We sell copper network cabling to electrical installers, and they want a socket for fixed office and home cable runs. Please design a Cat6 unshielded RJ45 keystone jack with 90° punch-down terminals.

1. Volume: 1,000,000 a year. It sells by the box against many rivals, so cost matters a great deal.
2. Plate: keystone opening 14.9 mm wide and 19.3 to 19.5 mm high, in sheet up to 1.6 mm. The visible face is 14.5 x 16.1 mm.
3. Plug: RJ45 to IEC 60603-7. Port 11.9 x 6.8 mm, latch slots 6.3 and 4.06 mm wide, catch 2.4 mm behind the face. Behind the catch the plug's body needs 6.0 mm and its nose 8.3 mm. Eight contacts at 1.02 mm pitch.
4. Cable: four pairs, solid copper, 22 to 26 AWG, insulation 0.9 to 1.1 mm, jacket up to 5.5 mm. Installers use their 110 punch-down tools, at about 100 N a blow.
5. Transmission: Cat6 to 250 MHz on all pairs.
6. Power over Ethernet: 0.75 A a conductor, up to 57 V. Test at 1,000 V between conductors.
7. Room: jacks side by side at 22 mm pitch; at most 25 mm behind the plate and 25 mm high overall. At most 10 g.
8. Strength: hold a latched plug against 50 N, and a 50 N pull on the cable.
9. Fitting: clips in by hand from behind; one finger frees it with under 30 N.
10. Life: 750 matings, 20 terminations, indoors from −10 to 60 °C. Terminated wires stay covered and held down.
11. Any structural plastic to UL 94 V-0. Both wiring colour codes need a place beside the terminals.

We mould, die-cast, stamp, machine and assemble in house, with soldering lines and a cable shop. Suppliers cover plating, circuit boards, springs, screws, extrusions, print and packaging.

## Design

**Fitting eight terminals behind a 14.5 mm face**

The plate and the plug fix the front of this jack. What I can choose lies behind the plate, in a space 25 mm deep and under 22 mm wide.

The terminals take most of it. A slotted fork that cuts through the insulation and grips 22 AWG wire needs about 3 mm of width, so I set the wire slots 4 mm apart. Eight in one line would take 32 mm, too long in either direction. Two rows of four take 16 mm, with the cable lying in a channel between them. The rows stand 6 mm either side of the middle, which brings the body to 20 mm wide. That suits the 22 mm pitch, but shuts the jack out of panels with a pitch of 20 mm or less.

The port opens forward, the wire slots upward and the fork pockets downward, over a floor that has to take the punch. One moulding can't release pockets that its own floor covers, so I split the body. A housing carries the nose, port, latch and an open tray; a terminal block carries the teeth and closes the tray's rear. The block arrives with all the metal already in it, and two hooks snap into windows in the tray's sides.

A die-cast zinc housing would be stiffer, but it is over five times as dense as ABS and would break the 10 g limit alone. The housing is ABS V0.

**Joining contacts to terminals at 250 MHz**

The cheapest path is one stamping per wire, with a spring at one end and a fork at the other. It loses for two reasons. The spring wants thin strip with gold, the fork thicker strip with tin. And an RJ45 plug adds crosstalk, mostly between pairs 3-6 and 4-5, that the jack must cancel. Bare stampings give little control over that. A four-layer board between springs and forks can carry facing copper plates that couple the opposite way. It is 1 mm thick, and the board supplier delivers it bare.

Cancelling works best close to the plug, so it begins in the springs. The legs of pairs 1-2, 4-5 and 7-8 cross just behind their front bend. That takes two leg levels, with 0.32 mm of air between crossing strips, and a third level for the two contacts that don't cross.

**Easing the stress in the springs**

Each contact is phosphor bronze strip, 0.35 mm thick. Its arm rises rearward at 22°, and the plug pushes it 0.6 mm aside. If the arm were 0.65 mm wide throughout and rigidly rooted at its front, 4.8 mm ahead of the plug's blade, the force would be 3 × 110,000 × 0.0023 × 0.6 / 4.8³ = 4.1 N, and the stress 4.1 × 4.8 / 0.0133 = about 1,500 MPa. Spring-temper strip yields near 750.

So the strip folds back under the port in a hairpin, and its leg runs free to a holder at 12.5 mm behind the face. Hairpin and leg then bend too. I estimate 1.3 N a contact, and 1.1 to 1.8 N over the plug's tolerances. At 1.3 N the nominal stress is 1.3 × 4.8 / 0.0133 = 470 MPa. A tall blade pressed to the port's floor makes that 1.8 × 4.8 / 0.0133 = 650 MPa, and the tight bend adds more, which brings the strip close to yield. This stays open: the spring needs a stronger alloy or a longer hairpin before release.

A comb at the back of the port keeps the arms apart in 0.6 mm slots and holds them 4° short of their free angle. Its teeth taper to 0.1 mm below, to lead the arms in.

**Taking the punch**

The forks are 0.4 mm phosphor bronze with a 0.32 mm slot, narrower than the 0.40 mm copper of 26 AWG. I estimate 11 N of grip on that wire and 35 N on 22 AWG. The largest wire leaves a slight set, so a thinner one should not follow it. The brief's 20 terminations carry no such limit, so the tines must be made more supple, with a deeper slot.

A blow goes from the fork's shoulders into the board. Tray ribs run on both sides of each row of tails, 2.1 mm apart face to face, so the board hardly bends. Two feet under the tray's rear carry the load on. There are no front feet: on a bare bench, a blow on the front slots goes partly through the mounting latch and can close its 1.1 mm gap. The housing still needs front feet beside the latch; until then, the jack should be punched in a holder that supports the tray.

The block is PC V0, for toughness. Its slots are 0.8 mm wide at the floor and pinch the insulation.

**Covering the wires**

Two small covers, one a row, would do, but they are two loose parts to lose. I use one cap with a bridge over the cable. Its eight ribs enter the wire slots, forked round the terminals, and end 1.2 mm above the slot floors, just over the thickest insulation. PA6 V0 flows readily into ribs 0.65 mm thick and bends as the catches pass their lugs. The cable leaves through a notch at the rear, or its stripped pairs through a keyhole in the cap.

**Clipping into the plate**

A fixed ridge on the nose hooks past one edge of the opening, and a latch passes the other. A separate steel spring would last longer, but adds a part and an operation. A moulded latch 1.0 mm thick, with 10.5 mm from barb to root, must bend 1.0 mm in the smallest opening: 1.5 × 1.0 × 1.0 / 10.5² = 1.4 % strain. ABS yields near 2 %, so it can be part of the housing.

**Making it at a million a year**

Housing, block, cap and holder are injection moulded. The first three have 0.5° of draft on most deep faces; the holder's body, 1.9 mm high, has none. The housing needs four slides: port, rear and two flanks. The holder is a straight pull. So are block and cap, because the underside of each snap feature lies open to one half of the mould. Springs come from a progressive die and multi-slide, then nickel and selective gold; forks are blanked flat and tinned. Wiring codes go on two die-cut PET labels in shallow recesses on the flanks, where they also cover the snap windows.

Assembly goes in this order:
1. Press the holder's two pegs into the board.
2. Press in the eight springs as one set, crossed pairs nested.
3. Press in the eight forks, down to their shoulders.
4. Lower the block over the forks and solder all sixteen tails from below.
5. Slide this unit into the housing from behind until the hooks catch.
6. Test, stick on the labels, and bag the jack with its cap.

There are no screws.

**Check against the brief**

- Volume: the processes suit it, but cavities, cycle times and line rates have to be worked out. Cost: not costed; tools and piece price must be, before release.
- Plate: met. Face 14.5 x 16.1 mm; 1.75 mm between flange and ridge for 1.6 mm sheet. Nose and latch together are 19.3 mm high, so the smallest opening leaves no clearance, and the latch has to give by any moulding error.
- Plug: met. The body stops 6.15 mm behind the catch, and the nose has 8.6 mm.
- Cable: the channel is 6 mm wide at its top, so a 5.5 mm jacket fits. Grip over the wire range, and the 100 N blow: to be tested.
- Cat6: to be tested. The board's copper is not drawn here, and a small error in a plate's width can spoil the cancelling. The first boards must go on a network analyser before the jack is sold as Cat6.
- Power: from the plug's blade to the board, a spring's strip is about 21 mm long and 0.21 mm² in section on average, so 0.00013 × 21 / 0.21 = 13 mΩ, or 7 mW at 0.75 A. The whole path isn't shown to carry that yet: the board's tracks must be drawn and sized for it. Joints and the 1,000 V withstand: to be tested.
- Room: met. 20 mm wide, under 22 mm behind the plate, 22.5 mm from ridge to barb. Mass: met, 8 g.
- Plug retention: met by calculation. The two shoulders see 50 / (2 × 1.12 × 1.5) = 15 MPa, where ABS yields near 40, and the flange passes the pull to the plate.
- Cable pull: to be tested. The hooks bear at 50 / (2 × 0.53 × 2.1) = 22 MPa, which is safe against the same yield. But the plate pushes on the barb about 1 mm outside the latch's axis, which tends to lift it: roughly 0.5 mm of its 0.8 mm hold in the largest opening, before friction. The wires' own grip is unproven as well. If either slips, the barb needs an undercut face or the cap a cable clamp.
- Fitting by hand: met. The latch bends 1.0 mm under 3 × 2,300 × 0.97 × 1.0 / 10.5³ = 6 N.
- Release: met over the front half of the latch, at about 10 N close behind the plate and 20 N halfway to the root. Halfway, the root reaches ABS's yield, so the latch should be pressed near the plate. A fingertip covers most of its free 8.8 mm, so it needs a raised pad there, which isn't in the model yet.
- Matings, terminations and temperature: to be tested, once spring and fork are changed as above. Covered wires: met by the cap; its ribs stop a 0.9 mm wire after a rise of 0.5 mm at most.
- V-0: all four moulded plastics are V0 grades; their rating at the thinnest walls is to be tested. Colour codes: met, with a label on each flank.

design.py (build123d, millimetres) builds the pieces and their assembly, and ends with product, the parts list, where each made piece names the folder of its shop programs. Its other words: bodies: what moves as one, the first standing still; joins: how the copies of a body hold; flexible: thin and springy; order: each copy with the way it comes from, and how far; show: about six seconds of the product at work; stands: false if it is held, hung or bolted down; mounted: what a wall, door or bench holds; beside: lies by the product; limbs: a latch, tab or flap that bends as part of its piece; yearly: how many are made in a year; spec: the ratings, loads, sizes and flows of such a product; tools: tool points with their payload.

FILE: design.py
"""Cat6 unshielded RJ45 keystone jack with 90 degree punch-down terminals, and its cap."""
from math import cos, degrees, radians, sin, tan

from build123d import *

# The jack's pieces share one origin: x = 0 at the face, y = 0 in the middle, z = 0 under the nose.

DRAFT = 0.5
PLAY, EDGE_R = 0.05, 0.2

# Housing, outside
NOSE_W, NOSE_H, NOSE_R = 14.5, 16.1, 0.4  # keystone face
PANEL_T, PANEL_PLAY = 1.6, 0.15  # keystone plate, between flange and ridge or barb
FLANGE_X, TRAY_X, TRAY_END = 10.7, 13.5, 31.1
BODY_W, BODY_R = 20, 0.8
UNDERSIDE, RIM_Z = -1.1, 9.2
SCALLOP_Z0, SCALLOP_Z1, SCALLOP_DEPTH = 6.8, 15.6, 1.8
RIDGE_X, RIDGE_W, RIDGE_H, LAND = 6.5, 10.2, 2.2, 0.5
LATCH_W, LATCH_T, LATCH_GAP, LATCH_HEEL = 11.6, 1, 1.1, 21.2
LATCH_TIP, LATCH_LAND, LATCH_ROOT = 6.6, 0.2, 19.5
BARB_Z, BARB_LAND, LATCH_SWING = -4.2, 0.6, 6.5
FOOT_X, FOOT_RAMP, FOOT_Y, FOOT_W = 25.2, 2, 6.1, 2.9
BADGE_W, BADGE_H, BADGE_Z, BADGE_DEPTH = 11, 3, 2.2, 0.3
EJECTOR_D, EJECTOR_X, EJECTOR_Y, EJECTOR_DEPTH = 2.2, 13.7, 8, 0.2
STAMP_D, STAMP_PIP, STAMP_X, STAMP_DEPTH = 3.2, 1.2, 29, 0.15
LABEL_L, LABEL_H, LABEL_T, LABEL_R = 17.6, 6.6, 0.1, 0.6
LABEL_X, LABEL_Z, LABEL_PLAY = 21.9, 4.3, 0.15

# Port: RJ45 jack, IEC 60603-7
PORT_W, PORT_H, PORT_Z, PORT_LEAD = 11.9, 6.8, 5.2, 0.25
NOTCH_W, KEY_W, CATCH_X, CATCH_Z, NOTCH_TOP = 6.3, 4.06, 2.4, 13.6, 15.2
WAYS, PITCH = 8, 1.02
STOP_X, STOP_Y, STOP_Z = 8.55, 3.4, 9.6  # lugs that stop the plug
COMB_X, COMB_END, COMB_SLOT, COMB_H, COMB_LEAD, COMB_TIP = 11, 12, 0.6, 1.3, 0.4, 0.1  # comb with pointed teeth
WINDOW_W, SHUT_OFF = 12.4, 0.3  # the room behind the catch runs this far into the port
POCKET_X, POCKET_W, POCKET_H, THROAT_W = 2, 11.6, 2, 9  # room for the contacts

# Tray
WALL = 1
FLOOR_Z, RIB_Y, RIB_PITCH, RIB_W = -0.2, 6.2, 3, 0.9  # seat of the board
HOOK_X, HOOK_L, HOOK_Z, HOOK_H, HOOK_OUT = 25, 2.5, 5.2, 2.1, 0.65  # snap under the labels
SNAP_PLAY, SEAM = 0.25, 0.15  # before and under the hooks, and their overtravel at the back wall

# Board, holder and spring contacts
BOARD_X, BOARD_L, BOARD_W, BOARD_T, BOARD_Z, BOARD_R = 13.7, 17.5, 17.6, 1, 0.4, 0.5
TAIL_OUT, TAIL_LEAD, PIN_HOLE, IDC_HOLE, PEG_HOLE = 0.3, 0.15, 0.9, 1, 1.1
HOLDER_X, HOLDER_END, HOLDER_W, HOLDER_T, GROOVE_GRIP = 12.5, 18.4, 11.2, 1.9, 0.04  # the legs are pressed into its grooves
PEG_D, PEG_L, PEG_X, PEG_Y = 1.18, 0.9, 14.8, 5  # pressed into the board
STRIP_T, LEG_W, ARM_W, TAIL_R = 0.35, 0.65, 0.45, 0.7  # the arm fits the slots of an RJ45 plug
HAIRPIN_X, NECK_X, NECK_L, TIP_Z = 3, 4.6, 0.4, 8.2  # the strip's middle at the hairpin's front and in the comb
ARM_ANGLE, ARM_PRELOAD, ARM_TRAVEL = 22, 4, 0.6  # 1.3 N on the plug's blade, 1.1 to 1.8 N over its tolerance and play
BLADE_X, CROSS_X, CROSS_L = 7.8, 4.6, 1.6  # where the plug presses, and where pairs 1-2, 4-5 and 7-8 cross against crosstalk
# For each kind of contact: the hairpin's inside radius, which sets the leg's level, the leg's step aside and the tail's x
CONTACT = {"Short": (1.1, PITCH, 14.8), "Straight": (0.9, 0, 16), "Long": (0.7, -PITCH, 17.2)}
KINDS = ("Short", "Long", "Straight", "Short", "Long", "Straight", "Short", "Long")  # contacts 1 to 8

# Terminal block and IDCs
BLOCK_X, BLOCK_W, BACK_T, BACK_Z = 14.5, 17.7, 1.15, -1.1
SHELF_Z, TOOTH_TOP, TOOTH_R, MOUTH_R, END_R = 10.5, 16.3, 1.4, 0.7, 0.5
ROW_X, ROW_Y, ROW_L, ROW_W = 23.3, 6, 16, 4.2
SLOTS, SLOT_PITCH, SLOT_Z, SLOT_W = 4, 4, 10.6, 0.8  # for a 110 punch-down tool; the slots grip insulation of 0.9 to 1.1
CHANNEL_W, CHANNEL_Z, CHANNEL_R, OUTLET_R = 6, 6.2, 0.5, 2.7
SCOOP_R, SCOOP_OUT, SCOOP_UP = 3, 1, 2.2  # two nail notches in the back wall's top edge
GROOVE_W, GROOVE_Y, LUG_Z, LUG_H, LUG_Y = 1.4, 7.5, 13.1, 1.5, 8.15
SKIRT_T, HOLLOW_Z = 1.1, 5
CELL_W, CELL_Z, SHEATH_W, SHEATH_Z, SHEATH_PLAY = 1.8, 8.6, 0.6, 9.6, 0.12  # pockets of the IDCs
IDC_T, IDC_W, IDC_TIP, IDC_TOP, IDC_R = 0.4, 3.2, 2.2, 13.4, 0.2
IDC_SLOT, IDC_SLOT_Z, IDC_MOUTH, IDC_THROAT_Z = 0.32, 7.4, 1.3, 12.1  # the tines press with 11 N on 26 AWG to 35 N on 22 AWG
TINE_ROOM = 0.3  # for each tip to spread
IDC_TAIL = 1  # its corners bite 0.08 into the board's hole

# Cap, on its back: z = 0 at its top
CAP_L, CAP_H, CAP_R, CAP_ROOF = 16.2, 8.4, 1, 1.7
CAP_W, CAP_WALL, CAP_GAP = 19.6, 0.8, 5.6
CAP_RIB_H, CAP_RIB_T = 6.2, 0.65  # seated, the ribs end 1.2 above the slots' floors, on the wires
CAP_OUTER_PLAY, CAP_INNER_PLAY = 0.1, 0.3  # beside the teeth: each half swings out about the bridge as its catch passes
FORK_W, FORK_DEPTH = 1.2, 3.5
CATCH_W, CATCH_OUT, CATCH_RAMP, CATCH_PLAY = 1.1, 0.35, 0.5, 0.2  # 0.3 over the lug, with overtravel for thick wires
CATCH_WINDOW = 1.2  # in the roof, for the steel that forms the catch
KEYHOLE_D, KEYHOLE_X, KEYHOLE_THROAT, KEYHOLE_LEAD = 5.4, -0.8, 3, 4.6
CAP_AT, CAP_TURN = (46.8, 21), 56


def gain(length):
    """What the draft adds to a side over this length."""
    return length * tan(radians(DRAFT))


GRIP_X = FLANGE_X - PANEL_T - PANEL_PLAY
PORT_TOP = PORT_Z + PORT_H
BOARD_TOP = BOARD_Z + BOARD_T
TAIL_Z = BOARD_Z - TAIL_OUT
SILL_Z = BOARD_TOP - PLAY
COMB_TOP = TIP_Z + STRIP_T / 2 / cos(radians(ARM_ANGLE))
LATCH_IN = UNDERSIDE - LATCH_GAP
LATCH_OUT = LATCH_IN - LATCH_T
BACK_X = TRAY_END + SEAM
SNAP_X, SNAP_Z = (HOOK_X - SNAP_PLAY, HOOK_X + HOOK_L + PLAY), (HOOK_Z - SNAP_PLAY, HOOK_Z + HOOK_H + PLAY)
WAY_Y = [(k - (WAYS - 1) / 2) * PITCH for k in range(WAYS)]  # contacts 1 to 8
TAILS = [(CONTACT[kind][2], y + CONTACT[kind][1]) for kind, y in zip(KINDS, WAY_Y)]
SLOT_X = [(k - (SLOTS - 1) / 2) * SLOT_PITCH for k in range(SLOTS)]
TERMINALS = [(ROW_X + x, side * ROW_Y) for side in (-1, 1) for x in SLOT_X]
CAP_INNER, CAP_OUTER = ROW_Y - ROW_W / 2 - CAP_INNER_PLAY, ROW_Y + ROW_W / 2 + CAP_OUTER_PLAY
CATCH_Z0 = CAP_ROOF + TOOTH_TOP - LUG_Z + CATCH_PLAY
PEGS = [(PEG_X, -PEG_Y), (PEG_X, PEG_Y)]


def span(u0, u1, v0, v1, mode=Mode.ADD):
    """A rectangle in the open sketch, given by its edges."""
    with Locations(((u0 + u1) / 2, (v0 + v1) / 2)):
        Rectangle(abs(u1 - u0), abs(v1 - v0), mode=mode)


def band(width, v0, v1):
    """The same, centred on the sketch's vertical axis."""
    span(-width / 2, width / 2, v0, v1)


def profile(*levels, mode=Mode.ADD):
    """A symmetric outline in the open sketch, given by its width at each height, from the bottom up."""
    Polygon(*[(w / 2, v) for w, v in levels], *[(-w / 2, v) for w, v in levels[::-1]], align=None, mode=mode)


def hairpin(kind):
    """The centre (x, z) of a contact's hairpin, and the z of its leg's underside. All arms lie on one line."""
    r = CONTACT[kind][0] + STRIP_T / 2
    x = HAIRPIN_X + r
    z = TIP_Z - (COMB_END - x) * tan(radians(ARM_ANGLE)) - r / cos(radians(ARM_ANGLE))
    return x, z, z - r - STRIP_T / 2


def arm_widths(kind):
    """The arm's width at each distance from the hairpin."""
    root = hairpin(kind)[0] - (CONTACT[kind][0] + STRIP_T / 2) * sin(radians(ARM_ANGLE))
    return [(w, (x - root) / cos(radians(ARM_ANGLE))) for w, x in ((LEG_W, root), (LEG_W, NECK_X), (ARM_W, NECK_X + NECK_L), (ARM_W, COMB_END))]


def port_room():
    """The port as it opens to the front, with its stepped notch and the slots of the comb."""
    ease = gain(STOP_X)
    with BuildPart() as room:
        with BuildSketch(Plane.YZ):
            band(PORT_W + 2 * ease, PORT_Z - ease, PORT_TOP + ease)
        extrude(amount=COMB_X, taper=DRAFT)
        with BuildSketch(Plane.YZ):
            band(NOTCH_W, PORT_Z, CATCH_Z)
            band(KEY_W, CATCH_Z, NOTCH_TOP - gain(COMB_END - CATCH_X))
        extrude(amount=CATCH_X)
        with BuildSketch(Plane.YZ.offset(STOP_X)):
            for side in (-1, 1):
                span(side * STOP_Y, side * NOSE_W / 2, STOP_Z, NOSE_H)
        extrude(amount=COMB_END - STOP_X, mode=Mode.SUBTRACT)
        with BuildSketch(Plane.YZ.offset(COMB_X)), Locations(*[(y, COMB_TOP - COMB_H) for y in WAY_Y]):
            profile((PITCH - COMB_TIP, -PLAY), (PITCH - COMB_TIP, 0), (COMB_SLOT, COMB_LEAD), (COMB_SLOT, COMB_H))
        extrude(amount=COMB_END - COMB_X)
    return room.part


def nose_room():
    """What opens to the rear: the window, the room behind the catch and the contacts' pocket."""
    reach = COMB_END - CATCH_X
    with BuildPart() as room:
        with BuildSketch(Plane.YZ.offset(COMB_END)):
            band(WINDOW_W, SILL_Z, NOTCH_TOP)
        extrude(amount=BLOCK_X - COMB_END)
        with BuildSketch(Plane.YZ.offset(COMB_END)):
            band(NOTCH_W + 2 * gain(reach), PORT_TOP - SHUT_OFF, NOTCH_TOP)
        extrude(amount=-reach, taper=DRAFT)
        with BuildSketch(Plane.YZ.offset(COMB_END)):
            band(POCKET_W, SILL_Z, SILL_Z + POCKET_H)
            band(THROAT_W, SILL_Z, COMB_TOP - COMB_H)
        extrude(amount=POCKET_X - COMB_END, taper=DRAFT)
    return room.part


def make_housing():
    fall, lean = gain(TRAY_END - FLANGE_X), gain(NOSE_H - RIM_Z)
    flanks = Plane.XZ.offset(BODY_W / 2), Plane.XZ.offset(-BODY_W / 2)
    with BuildPart() as housing:
        # nose
        Box(FLANGE_X, NOSE_W, NOSE_H, align=(Align.MIN, Align.CENTER, Align.MIN))
        draft(housing.faces().sort_by(Axis.Z)[0], Plane.YZ, -DRAFT)
        fillet(housing.edges().filter_by(lambda e: e.center().X < FLANGE_X - 1), NOSE_R)
        # flange and tray
        with BuildPart() as tray:
            with BuildSketch(Plane.XZ) as flank:
                Polygon((FLANGE_X, UNDERSIDE), (TRAY_END, UNDERSIDE - fall), (TRAY_END, RIM_Z), (TRAY_X, RIM_Z),
                        (TRAY_X - lean, NOSE_H), (FLANGE_X, NOSE_H), align=None)
                fillet(flank.vertices().sort_by_distance((TRAY_X, RIM_Z, 0))[0], BODY_R)
            extrude(amount=BODY_W / 2, both=True)
            sides = tray.edges().filter_by(lambda e: abs(e.center().Y) > BODY_W / 4)
            fillet(sides.filter_by(lambda e: not 0 < e.center().Z < NOSE_H - PLAY), BODY_R)  # top and bottom edges
            fillet(tray.edges().filter_by(Axis.X).filter_by(lambda e: abs(e.center().Z - RIM_Z) < PLAY), NOSE_R)
            # scallops in the flange
            with BuildSketch(*flanks):
                with BuildLine():
                    ThreePointArc((FLANGE_X, SCALLOP_Z0), (FLANGE_X + SCALLOP_DEPTH, (SCALLOP_Z0 + SCALLOP_Z1) / 2), (FLANGE_X, SCALLOP_Z1))
                    Line((FLANGE_X, SCALLOP_Z1), (FLANGE_X, SCALLOP_Z0))
                make_face()
            extrude(amount=(BODY_W - NOSE_W) / 2, both=True, mode=Mode.SUBTRACT)
            # the tray is open above and behind; ribs on both sides of the IDCs carry the board
            with BuildSketch(Plane.XY.offset(NOSE_H)):
                span(TRAY_X - lean, TRAY_END + 1, WALL - lean - BODY_W / 2, BODY_W / 2 - WALL + lean)
            extrude(amount=FLOOR_Z - NOSE_H, taper=DRAFT, mode=Mode.SUBTRACT)
            with BuildSketch(Plane.XY.offset(FLOOR_Z)), Locations((0, -RIB_Y), (0, RIB_Y)), GridLocations(0, RIB_PITCH, 1, 2):
                span(TRAY_X, TRAY_END, -RIB_W / 2, RIB_W / 2)
            extrude(amount=BOARD_Z - FLOOR_Z)
        # fixed ridge
        with BuildSketch(Plane.XZ) as ridge:
            Polygon((RIDGE_X, NOSE_H), (GRIP_X, NOSE_H), (GRIP_X, NOSE_H + RIDGE_H), (GRIP_X - LAND, NOSE_H + RIDGE_H), align=None)
            fillet(ridge.vertices().group_by(Axis.Y)[-1], EDGE_R)
        extrude(amount=RIDGE_W / 2, both=True)
        # mounting latch
        with BuildSketch(Plane.XZ) as latch:
            droop = gain(LATCH_ROOT - LATCH_TIP)
            Polygon((LATCH_TIP, LATCH_IN - droop), (LATCH_TIP, LATCH_IN - droop - LATCH_LAND), (GRIP_X - BARB_LAND, BARB_Z), (GRIP_X, BARB_Z),
                    (GRIP_X, LATCH_OUT), (LATCH_ROOT + LAND, LATCH_OUT), (LATCH_HEEL, UNDERSIDE), (LATCH_ROOT, UNDERSIDE),
                    (LATCH_ROOT, LATCH_IN), align=None)
            fillet(latch.vertices().filter_by(lambda v: v.X > FLANGE_X and v.Y < LATCH_IN + PLAY), LAND)
        extrude(amount=LATCH_W / 2, both=True)
        # feet, level with the latch's back
        with BuildSketch(Plane.XZ.offset(FOOT_Y), Plane.XZ.offset(-FOOT_Y)):
            Polygon((FOOT_X, UNDERSIDE), (FOOT_X + FOOT_RAMP, LATCH_OUT), (TRAY_END, LATCH_OUT), (TRAY_END, UNDERSIDE), align=None)
        extrude(amount=FOOT_W / 2, both=True)
        # port, with a lead-in
        add([port_room(), nose_room()], mode=Mode.SUBTRACT)
        chamfer(housing.faces().sort_by(Axis.X)[0].inner_wires()[0].edges(), PORT_LEAD)
        # badge, label recesses, snap windows, ejector marks and cavity stamp
        with BuildSketch(Plane.YZ):
            band(BADGE_W, BADGE_Z - BADGE_H / 2, BADGE_Z + BADGE_H / 2)
        extrude(amount=BADGE_DEPTH, mode=Mode.SUBTRACT)
        with BuildSketch(*flanks), Locations((LABEL_X, LABEL_Z)):
            RectangleRounded(LABEL_L + 2 * LABEL_PLAY, LABEL_H + 2 * LABEL_PLAY, LABEL_R)
        extrude(amount=LABEL_T, both=True, mode=Mode.SUBTRACT)
        with BuildSketch(*flanks):
            span(*SNAP_X, *SNAP_Z)
        extrude(amount=2 * WALL, both=True, mode=Mode.SUBTRACT)
        with Locations((EJECTOR_X, -EJECTOR_Y, UNDERSIDE), (EJECTOR_X, EJECTOR_Y, UNDERSIDE)):
            Cylinder(EJECTOR_D / 2, 2 * EJECTOR_DEPTH, mode=Mode.SUBTRACT)
        with BuildSketch(Plane.XY.offset(UNDERSIDE - fall)), Locations((STAMP_X, 0)):
            Circle(STAMP_D / 2)
            Circle(STAMP_PIP / 2, mode=Mode.SUBTRACT)
        extrude(amount=STAMP_DEPTH, mode=Mode.SUBTRACT)
    return housing.part


def block_room():
    """What opens downward in the terminal block: its hollow, the IDCs' pockets and the grooves under the lugs."""
    top, length = IDC_TOP + 2 * SHEATH_PLAY, IDC_W + 2 * SHEATH_PLAY
    cell = (CELL_W + 2 * gain(CELL_Z - HOLLOW_Z), HOLLOW_Z), (CELL_W, CELL_Z)
    with BuildPart() as pocket:  # a wide cell funnels the blade into its sheath
        with BuildSketch(Plane.YZ):
            profile(*cell, (SHEATH_W + 2 * gain(top - SHEATH_Z), SHEATH_Z), (SHEATH_W, top))
        extrude(amount=length, both=True)
        with BuildSketch(Plane.XZ):
            profile((length + 2 * gain(IDC_SLOT_Z - HOLLOW_Z), HOLLOW_Z), (length, IDC_SLOT_Z), (IDC_TIP + 2 * TINE_ROOM, top))
        extrude(amount=CELL_W, both=True, mode=Mode.INTERSECT)
    with BuildPart() as room:
        with BuildSketch(Plane.XY.offset(BOARD_TOP)):
            span(BLOCK_X - 1, BACK_X + gain(HOOK_Z - BOARD_TOP), SKIRT_T - BLOCK_W / 2, BLOCK_W / 2 - SKIRT_T)
        extrude(amount=HOLLOW_Z - BOARD_TOP, taper=DRAFT)
        with Locations(*TERMINALS):
            add(pocket.part)
        with BuildSketch(Plane.YZ.offset(ROW_X)), Locations((-ROW_Y, 0), (ROW_Y, 0)):  # the cells of a row run into one
            profile(*cell)
        extrude(amount=SLOT_X[-1], both=True)
        with BuildSketch(Plane.XY.offset(LUG_Z)):
            for side in (-1, 1):
                span(ROW_X - GROOVE_W / 2, ROW_X + GROOVE_W / 2, side * GROOVE_Y, side * BODY_W / 2)
        extrude(amount=BOARD_TOP - LUG_Z, taper=-DRAFT)
    return room.part


def make_block():
    lean = gain(TOOTH_TOP - SHELF_Z)
    with BuildPart() as block:
        # two rows of teeth
        with BuildSketch(Plane.XZ) as comb:
            with Locations((ROW_X, 0)):
                profile((ROW_L, SHELF_Z), (ROW_L - 2 * lean, TOOTH_TOP))
            fillet(comb.vertices().group_by(Axis.Y)[-1], END_R)
            with Locations(*[(ROW_X + x, 0) for x in SLOT_X]):
                profile((SLOT_W, SLOT_Z), (SLOT_W + 2 * lean, TOOTH_TOP), mode=Mode.SUBTRACT)
            fillet(comb.vertices().group_by(Axis.Y)[-1].sort_by(Axis.X)[1:-1], MOUTH_R)
        extrude(amount=BLOCK_W / 2, both=True)
        with BuildSketch(Plane.YZ) as rows:
            with Locations((-ROW_Y, 0), (ROW_Y, 0)):
                profile((ROW_W, SHELF_Z), (ROW_W - 2 * lean, TOOTH_TOP))
            fillet(rows.vertices().group_by(Axis.Y)[-1], TOOTH_R)
        extrude(amount=BACK_X + BACK_T, mode=Mode.INTERSECT)
        # base and back wall, drafted both ways from the hooks
        with BuildSketch(Plane.XY.offset(HOOK_Z), mode=Mode.PRIVATE) as base:
            span(BLOCK_X, ROW_X + ROW_L / 2 + gain(SHELF_Z - HOOK_Z), -BLOCK_W / 2, BLOCK_W / 2)
        extrude(base.sketch, SHELF_Z - HOOK_Z, taper=DRAFT)
        extrude(base.sketch, BOARD_TOP - HOOK_Z, taper=DRAFT)
        with BuildPart():
            with BuildSketch(Plane.XY.offset(HOOK_Z), mode=Mode.PRIVATE) as back:
                span(BACK_X, BACK_X + BACK_T, -BODY_W / 2, BODY_W / 2)
                fillet(back.vertices().group_by(Axis.X)[-1], BODY_R)
            extrude(back.sketch, RIM_Z - HOOK_Z, taper=DRAFT)
            extrude(back.sketch, BACK_Z - HOOK_Z, taper=DRAFT)
            with Locations(*[(BACK_X + BACK_T + SCOOP_OUT, y, RIM_Z + SCOOP_UP) for y in (-ROW_Y, ROW_Y)]):
                Sphere(SCOOP_R, mode=Mode.SUBTRACT)
        fillet(block.edges().group_by(Axis.Z)[0].sort_by(Axis.X)[1:], END_R)
        shelf = block.edges().filter_by(Axis.X).filter_by_position(Axis.Z, SHELF_Z - PLAY, SHELF_Z + PLAY).sort_by(Axis.Y)
        fillet([shelf[0], shelf[-1]], 2 * EDGE_R)
        # cable channel and its notch
        for start, end, radius in ((0, BACK_X, CHANNEL_R), (BACK_X, BACK_X + BACK_T, OUTLET_R)):
            with BuildSketch(Plane.YZ.offset(start)) as channel:
                profile((CHANNEL_W - 2 * gain(SHELF_Z - CHANNEL_Z), CHANNEL_Z), (CHANNEL_W, SHELF_Z))
                fillet(channel.vertices().group_by(Axis.Y)[0], radius)
            extrude(amount=end - start, mode=Mode.SUBTRACT)
        # hooks for the tray, lugs for the cap
        with BuildSketch(Plane.XY.offset(HOOK_Z)):
            y = BLOCK_W / 2
            Polygon((HOOK_X, y - PLAY), (HOOK_X + HOOK_L, y - PLAY), (HOOK_X + HOOK_L, y + HOOK_OUT), (HOOK_X + HOOK_L - LAND, y + HOOK_OUT), align=None)
            mirror(about=Plane.XZ)
        extrude(amount=HOOK_H)
        with BuildSketch(Plane.YZ.offset(ROW_X)):
            span(GROOVE_Y, BODY_W / 2, LUG_Z, TOOTH_TOP)
            mirror(about=Plane.YZ)
        extrude(amount=GROOVE_W / 2, both=True, mode=Mode.SUBTRACT)
        with BuildSketch(Plane.YZ.offset(ROW_X)):
            Polygon((GROOVE_Y, LUG_Z), (LUG_Y, LUG_Z), (LUG_Y, LUG_Z + LAND), (GROOVE_Y, LUG_Z + LUG_H), align=None)
            mirror(about=Plane.YZ)
        extrude(amount=GROOVE_W / 2, both=True)
        add(block_room(), mode=Mode.SUBTRACT)
    return block.part

def cap_outline():
    """The cap's drafted outer body."""
    with BuildPart() as body:
        with BuildSketch(Plane.XY.offset(CAP_H)):
            Rectangle(CAP_L, CAP_W)
        extrude(amount=-CAP_H, taper=DRAFT)
    return body.part


def catch_room():
    """The windows in the cap's roof, and the room from there to the catches."""
    with BuildPart() as room:
        with BuildSketch(Plane.YZ):
            Polygon((CAP_OUTER - CATCH_WINDOW, 0), (CAP_OUTER + gain(CATCH_Z0), 0), (CAP_OUTER, CATCH_Z0), (CAP_OUTER - CATCH_OUT, CATCH_Z0 + CATCH_RAMP),
                    (CAP_OUTER - CATCH_WINDOW + gain(CATCH_Z0 + CATCH_RAMP), CATCH_Z0 + CATCH_RAMP), align=None)
            mirror(about=Plane.YZ)
        extrude(amount=GROOVE_W / 2, both=True)
    return room.part


def make_cap():
    with BuildPart() as cap:
        add(cap_outline())
        fillet(cap.edges().group_by(Axis.Z)[0].filter_by(Axis.X), CAP_R)
        # skirts
        with BuildSketch(Plane.XY.offset(CAP_H)):
            Rectangle(2 * CAP_L, CAP_W - 2 * CAP_WALL)
        extrude(amount=CAP_RIB_H - CAP_H, taper=DRAFT, mode=Mode.SUBTRACT)
        # a channel for each row of teeth, and the room for the cable
        with BuildSketch(Plane.XY.offset(CAP_RIB_H)):
            for side in (-1, 1):
                span(-CAP_L, CAP_L, side * CAP_INNER, side * CAP_OUTER)
            Rectangle(2 * CAP_L, CAP_GAP)
        extrude(amount=CAP_ROOF - CAP_RIB_H, taper=DRAFT, mode=Mode.SUBTRACT)
        # ribs that hold the wires down, forked round the IDCs
        with BuildSketch(Plane.XZ.offset(-ROW_Y), Plane.XZ.offset(ROW_Y)), Locations(*[(x, 0) for x in SLOT_X]):
            profile((CAP_RIB_T + 2 * gain(CAP_RIB_H - CAP_ROOF), CAP_ROOF), (CAP_RIB_T, CAP_RIB_H))
        extrude(amount=ROW_Y - CAP_INNER + PLAY, both=True)
        with BuildSketch(Plane.YZ), Locations((-ROW_Y, CAP_RIB_H), (ROW_Y, CAP_RIB_H)):
            SlotOverall(2 * FORK_DEPTH, FORK_W, rotation=90)
        extrude(amount=CAP_L, both=True, mode=Mode.SUBTRACT)
        # catches
        with BuildSketch(Plane.YZ):
            Polygon((CAP_OUTER, CAP_RIB_H), (CAP_OUTER - CATCH_OUT, CAP_RIB_H - CATCH_OUT), (CAP_OUTER - CATCH_OUT, CATCH_Z0), (CAP_OUTER, CATCH_Z0), align=None)
            mirror(about=Plane.YZ)
        extrude(amount=CATCH_W / 2, both=True)
        add(catch_room(), mode=Mode.SUBTRACT)
        # keyhole for the cable
        with BuildSketch():
            with Locations((KEYHOLE_X, 0)):
                Circle(KEYHOLE_D / 2)
            x = KEYHOLE_LEAD - CAP_L / 2
            Polygon((-CAP_L / 2, -KEYHOLE_D / 2), (x, -KEYHOLE_THROAT / 2), (KEYHOLE_X, -KEYHOLE_THROAT / 2),
                    (KEYHOLE_X, KEYHOLE_THROAT / 2), (x, KEYHOLE_THROAT / 2), (-CAP_L / 2, KEYHOLE_D / 2), align=None)
        extrude(amount=CAP_ROOF, mode=Mode.SUBTRACT)
    return cap.part


def make_holder():
    with BuildPart() as holder:
        with BuildSketch(Plane.XY.offset(BOARD_TOP)):
            span(HOLDER_X, HOLDER_END, -HOLDER_W / 2, HOLDER_W / 2)
        extrude(amount=HOLDER_T)
        # for each contact a groove at its leg's level, and a slot for its tail
        for kind, (x, y) in zip(KINDS, TAILS):
            with BuildSketch(Plane.XZ.offset(-y)):
                span(HOLDER_X, x, hairpin(kind)[2], BOARD_TOP + HOLDER_T)
                span(x - STRIP_T / 2 - TAIL_R, x + STRIP_T / 2 + PLAY, BOARD_TOP, BOARD_TOP + HOLDER_T)
            extrude(amount=(LEG_W - GROOVE_GRIP) / 2, both=True, mode=Mode.SUBTRACT)
        with BuildSketch(Plane.XY.offset(BOARD_TOP)), Locations(*PEGS):
            Circle(PEG_D / 2)
        extrude(amount=-PEG_L)
        chamfer(holder.edges().group_by(Axis.Z)[0], TAIL_LEAD)
    return holder.part


def make_contact(kind):
    """A spring contact of strip, its arm at y = 0."""
    (radius, step, tail_x), (x, z, leg_z) = CONTACT[kind], hairpin(kind)
    knee_x, knee_z = tail_x - STRIP_T / 2 - TAIL_R, leg_z - TAIL_R
    with BuildPart() as contact:
        # leg, which steps aside over or under its partner's
        with BuildSketch(Plane.XY.offset(leg_z)):
            middle = [(x, 0), (CROSS_X, 0), (CROSS_X + CROSS_L, step), (knee_x, step)]
            Polygon(*[(u, v - LEG_W / 2) for u, v in middle], *[(u, v + LEG_W / 2) for u, v in middle[::-1]], align=None)
        extrude(amount=STRIP_T)
        # hairpin and arm
        with BuildSketch(Plane.YZ.offset(x)):
            band(LEG_W, leg_z, leg_z + STRIP_T)
        revolve(axis=Axis((x, 0, z), (0, 1, 0)), revolution_arc=180 - ARM_ANGLE)
        with BuildSketch(Plane((x, 0, z), x_dir=(0, -1, 0), z_dir=Vector(0, 0, 1).rotate(Axis.Y, -ARM_ANGLE)).offset(radius)):
            profile(*arm_widths(kind))
        extrude(amount=STRIP_T)
        # knee and pointed tail
        with BuildSketch(Plane.YZ.offset(knee_x)), Locations((step, 0)):
            band(LEG_W, leg_z, leg_z + STRIP_T)
        revolve(axis=Axis((knee_x, 0, knee_z), (0, 1, 0)), revolution_arc=90)
        with BuildSketch(Plane.YZ.offset(knee_x + TAIL_R)), Locations((step, 0)):
            profile((LEG_W - 2 * TAIL_LEAD, TAIL_Z), (LEG_W, BOARD_Z), (LEG_W, knee_z))
        extrude(amount=STRIP_T)
    return contact.part


def make_short_contact():
    return make_contact("Short")


def make_straight_contact():
    return make_contact("Straight")


def make_long_contact():
    return make_contact("Long")


# The blades stand square to the wires, as in a 110 block; those of an LSA block stand at 45 degrees
# Half of the IDC's outline, from tail to mouth: x, z and corner radius
IDC_HALF = [(IDC_TAIL / 2, TAIL_Z, IDC_R), (IDC_TAIL / 2, BOARD_TOP, 0), (IDC_W / 2, BOARD_TOP, IDC_R), (IDC_W / 2, IDC_SLOT_Z, 0),
            (IDC_TIP / 2, IDC_TOP, IDC_R), (IDC_MOUTH / 2, IDC_TOP, IDC_R), (0, IDC_THROAT_Z - IDC_SLOT, 0)]
IDC_OUTLINE = IDC_HALF + [(-x, z, r) for x, z, r in IDC_HALF[-2::-1]]


def make_idc():
    with BuildPart() as idc:
        with BuildSketch(Plane.XZ) as blade:
            Polygon(*[corner[:2] for corner in IDC_OUTLINE], align=None)
            fillet([blade.vertices().sort_by_distance((x, z, 0))[0] for x, z, r in IDC_OUTLINE if r], IDC_R)
            with Locations((0, IDC_TOP)):
                SlotOverall(2 * (IDC_TOP - IDC_SLOT_Z), IDC_SLOT, rotation=90, mode=Mode.SUBTRACT)
        extrude(amount=IDC_T / 2, both=True)
    return idc.part


def make_board():
    with BuildPart() as board:
        with BuildSketch():
            with Locations((BOARD_X + BOARD_L / 2, 0)):
                RectangleRounded(BOARD_L, BOARD_W, BOARD_R)
            for places, d in ((TAILS, PIN_HOLE), (TERMINALS, IDC_HOLE), (PEGS, PEG_HOLE)):
                with Locations(*places):
                    Circle(d / 2, mode=Mode.SUBTRACT)
        extrude(amount=BOARD_T)
    return board.part


def make_label():
    with BuildPart() as label:
        with BuildSketch():
            RectangleRounded(LABEL_L, LABEL_H, LABEL_R)
        extrude(amount=LABEL_T)
    return label.part


LIFT = -BARB_Z

if __name__ == "__main__":
    jack = Pos(Z=LIFT)
    short, long, straight = make_short_contact(), make_long_contact(), make_straight_contact()
    idc, label = make_idc(), make_label()
    assembly = Compound(children=[
        jack * make_housing(),  # Housing-1
        jack * make_block(),  # Terminal block-1
        jack * Pos(Z=BOARD_Z) * make_board(),  # Board-1
        jack * make_holder(),  # Contact holder-1
        *[jack * Pos(Y=y) * short for y in WAY_Y[0::3]],  # Short contact
        *[jack * Pos(Y=y) * long for y in WAY_Y[1::3]],  # Long contact
        *[jack * Pos(Y=y) * straight for y in WAY_Y[2::3]],  # Straight contact
        *[jack * Pos(x, y) * idc for x, y in TERMINALS],  # IDC
        *[jack * Pos(LABEL_X, side * (BODY_W / 2 - LABEL_T), LABEL_Z) * Rot(X=-90 * side) * label for side in (-1, 1)],  # Label
        Pos(*CAP_AT) * Rot(Z=CAP_TURN) * make_cap(),  # Cap-1
    ])

CONTACTS = [f"{kind} contact-{k // 3 + 1}" for k, kind in enumerate(KINDS)]
IDCS = [f"IDC-{k + 1}" for k in range(WAYS)]
ARM_X = HAIRPIN_X + CONTACT["Short"][0]
ARM_Z = TIP_Z - (COMB_END - ARM_X) * tan(radians(ARM_ANGLE))
ARM_SWING = round(degrees(ARM_TRAVEL / (BLADE_X - ARM_X)) * cos(radians(ARM_ANGLE)) ** 2, 1)
MATED = {f"contact {k + 1}": ARM_SWING for k in range(WAYS)}

product = {
    "name": "Cat6 UTP RJ45 keystone jack",
    "yearly": 1000000,
    "pieces": {
        "Housing": {"folder": "housing", "material": "ABS V0", "finish": "white plastic"},
        "Terminal block": {"folder": "block", "material": "PC V0", "finish": "white plastic"},
        "Cap": {"folder": "cap", "material": "PA6 V0", "finish": "white plastic"},
        "Contact holder": {"folder": "holder", "material": "PC-ABS V0", "finish": "white plastic"},
        "Board": {"folder": "board", "material": "FR4", "finish": "green plastic"},
        "Short contact": {"folder": "short_contact", "material": "phosphor bronze", "finish": "gold", "flexible": True},
        "Long contact": {"folder": "long_contact", "material": "phosphor bronze", "finish": "gold", "flexible": True},
        "Straight contact": {"folder": "straight_contact", "material": "phosphor bronze", "finish": "gold", "flexible": True},
        "IDC": {"folder": "idc", "material": "phosphor bronze", "finish": "tin"},
        "Label": {"folder": "label", "material": "PET", "finish": "white plastic"},
    },
    "bodies": {"jack": ["Housing-1"]},
    "joins": [["Terminal block-1", "Housing-1", "snap"], ["Contact holder-1", "Board-1", "press"],
              *[[copy, "Contact holder-1", "press"] for copy in CONTACTS],
              *[[copy, "Board-1", "solder"] for copy in CONTACTS + IDCS],
              ["Label-1", "Housing-1", "glue"], ["Label-2", "Housing-1", "glue"]],
    "limbs": [{"name": "latch", "of": "Housing-1", "box": [[LATCH_TIP - 1, -LATCH_W, BARB_Z - 1], [LATCH_ROOT - NOSE_R, LATCH_W, LATCH_IN + PLAY]],
               "at": [LATCH_ROOT - NOSE_R, 0, LIFT + LATCH_IN - LATCH_T / 2], "axis": [0, 1, 0], "range": [0, LATCH_SWING]},
              *[{"name": name, "of": copy, "box": [[ARM_X, -1, ARM_Z - 1], [COMB_END + 1, 1, PORT_TOP]],
                 "at": [ARM_X, y, LIFT + ARM_Z], "axis": [0, 1, 0], "range": [0, ARM_SWING]} for name, copy, y in zip(MATED, CONTACTS, WAY_Y)]],
    "order": [{"group": "insert", "steps": [
                  {"put": ["Board-1"]},
                  {"put": ["Contact holder-1"], "from": [0, 0, 1], "travel": 5},
                  {"put": CONTACTS, "from": [0, 0, 1], "travel": 8},  # as one set, the crossed pairs nested
                  {"put": IDCS, "from": [0, 0, 1], "travel": 8},  # pressed in, down to their shoulders
                  {"put": ["Terminal block-1"], "from": [0, 0, 1], "travel": 18}]},  # then all sixteen tails are soldered from below
              {"put": ["Housing-1"]},
              {"put": ["@insert"], "from": [1, 0, 0], "travel": 32},
              {"put": ["Label-1"], "from": [0, -1, 0], "travel": 5},
              {"put": ["Label-2"], "from": [0, 1, 0], "travel": 5},
              {"put": ["Cap-1"], "from": [0, 0, 1], "travel": 10}],
    "show": [{"move": {"latch": LATCH_SWING}, "seconds": 1.5}, {"move": {"latch": 0}, "seconds": 0.5},
             {"move": MATED, "seconds": 2}, {"move": dict.fromkeys(MATED, 0), "seconds": 2}],
    "stands": False,
    "mounted": ["Housing-1"],  # clipped into a keystone plate
    "beside": ["Cap-1"],  # as supplied; once the wires are in, it is turned over and snaps on the block's lugs
    "spec": {"mates": [["Housing-1", "keystone jack"], ["Housing-1", "RJ45 jack"]],
             # a finger frees the jack, which tilts out about its ridge; only the wires take a tool
             "swap": {"pull": [1, 0, 0], "grip": "Terminal block-1", "release": "latch", "tools": True},
             "amps": dict.fromkeys(CONTACTS + IDCS, 0.75), "volts": 57, "grams": 8,
             "loads": [{"on": "Housing-1", "newtons": 50, "way": [-1, 0, 0], "at": [CATCH_X, KEY_W / 2 + LAND, LIFT + CATCH_Z + LAND]},  # plug retention
                       {"on": "Terminal block-1", "newtons": 50, "way": [1, 0, 0]},  # a pull on the cable
                       {"on": "IDC-1", "newtons": 100, "way": [0, 0, -1]}]},  # punch-down
}
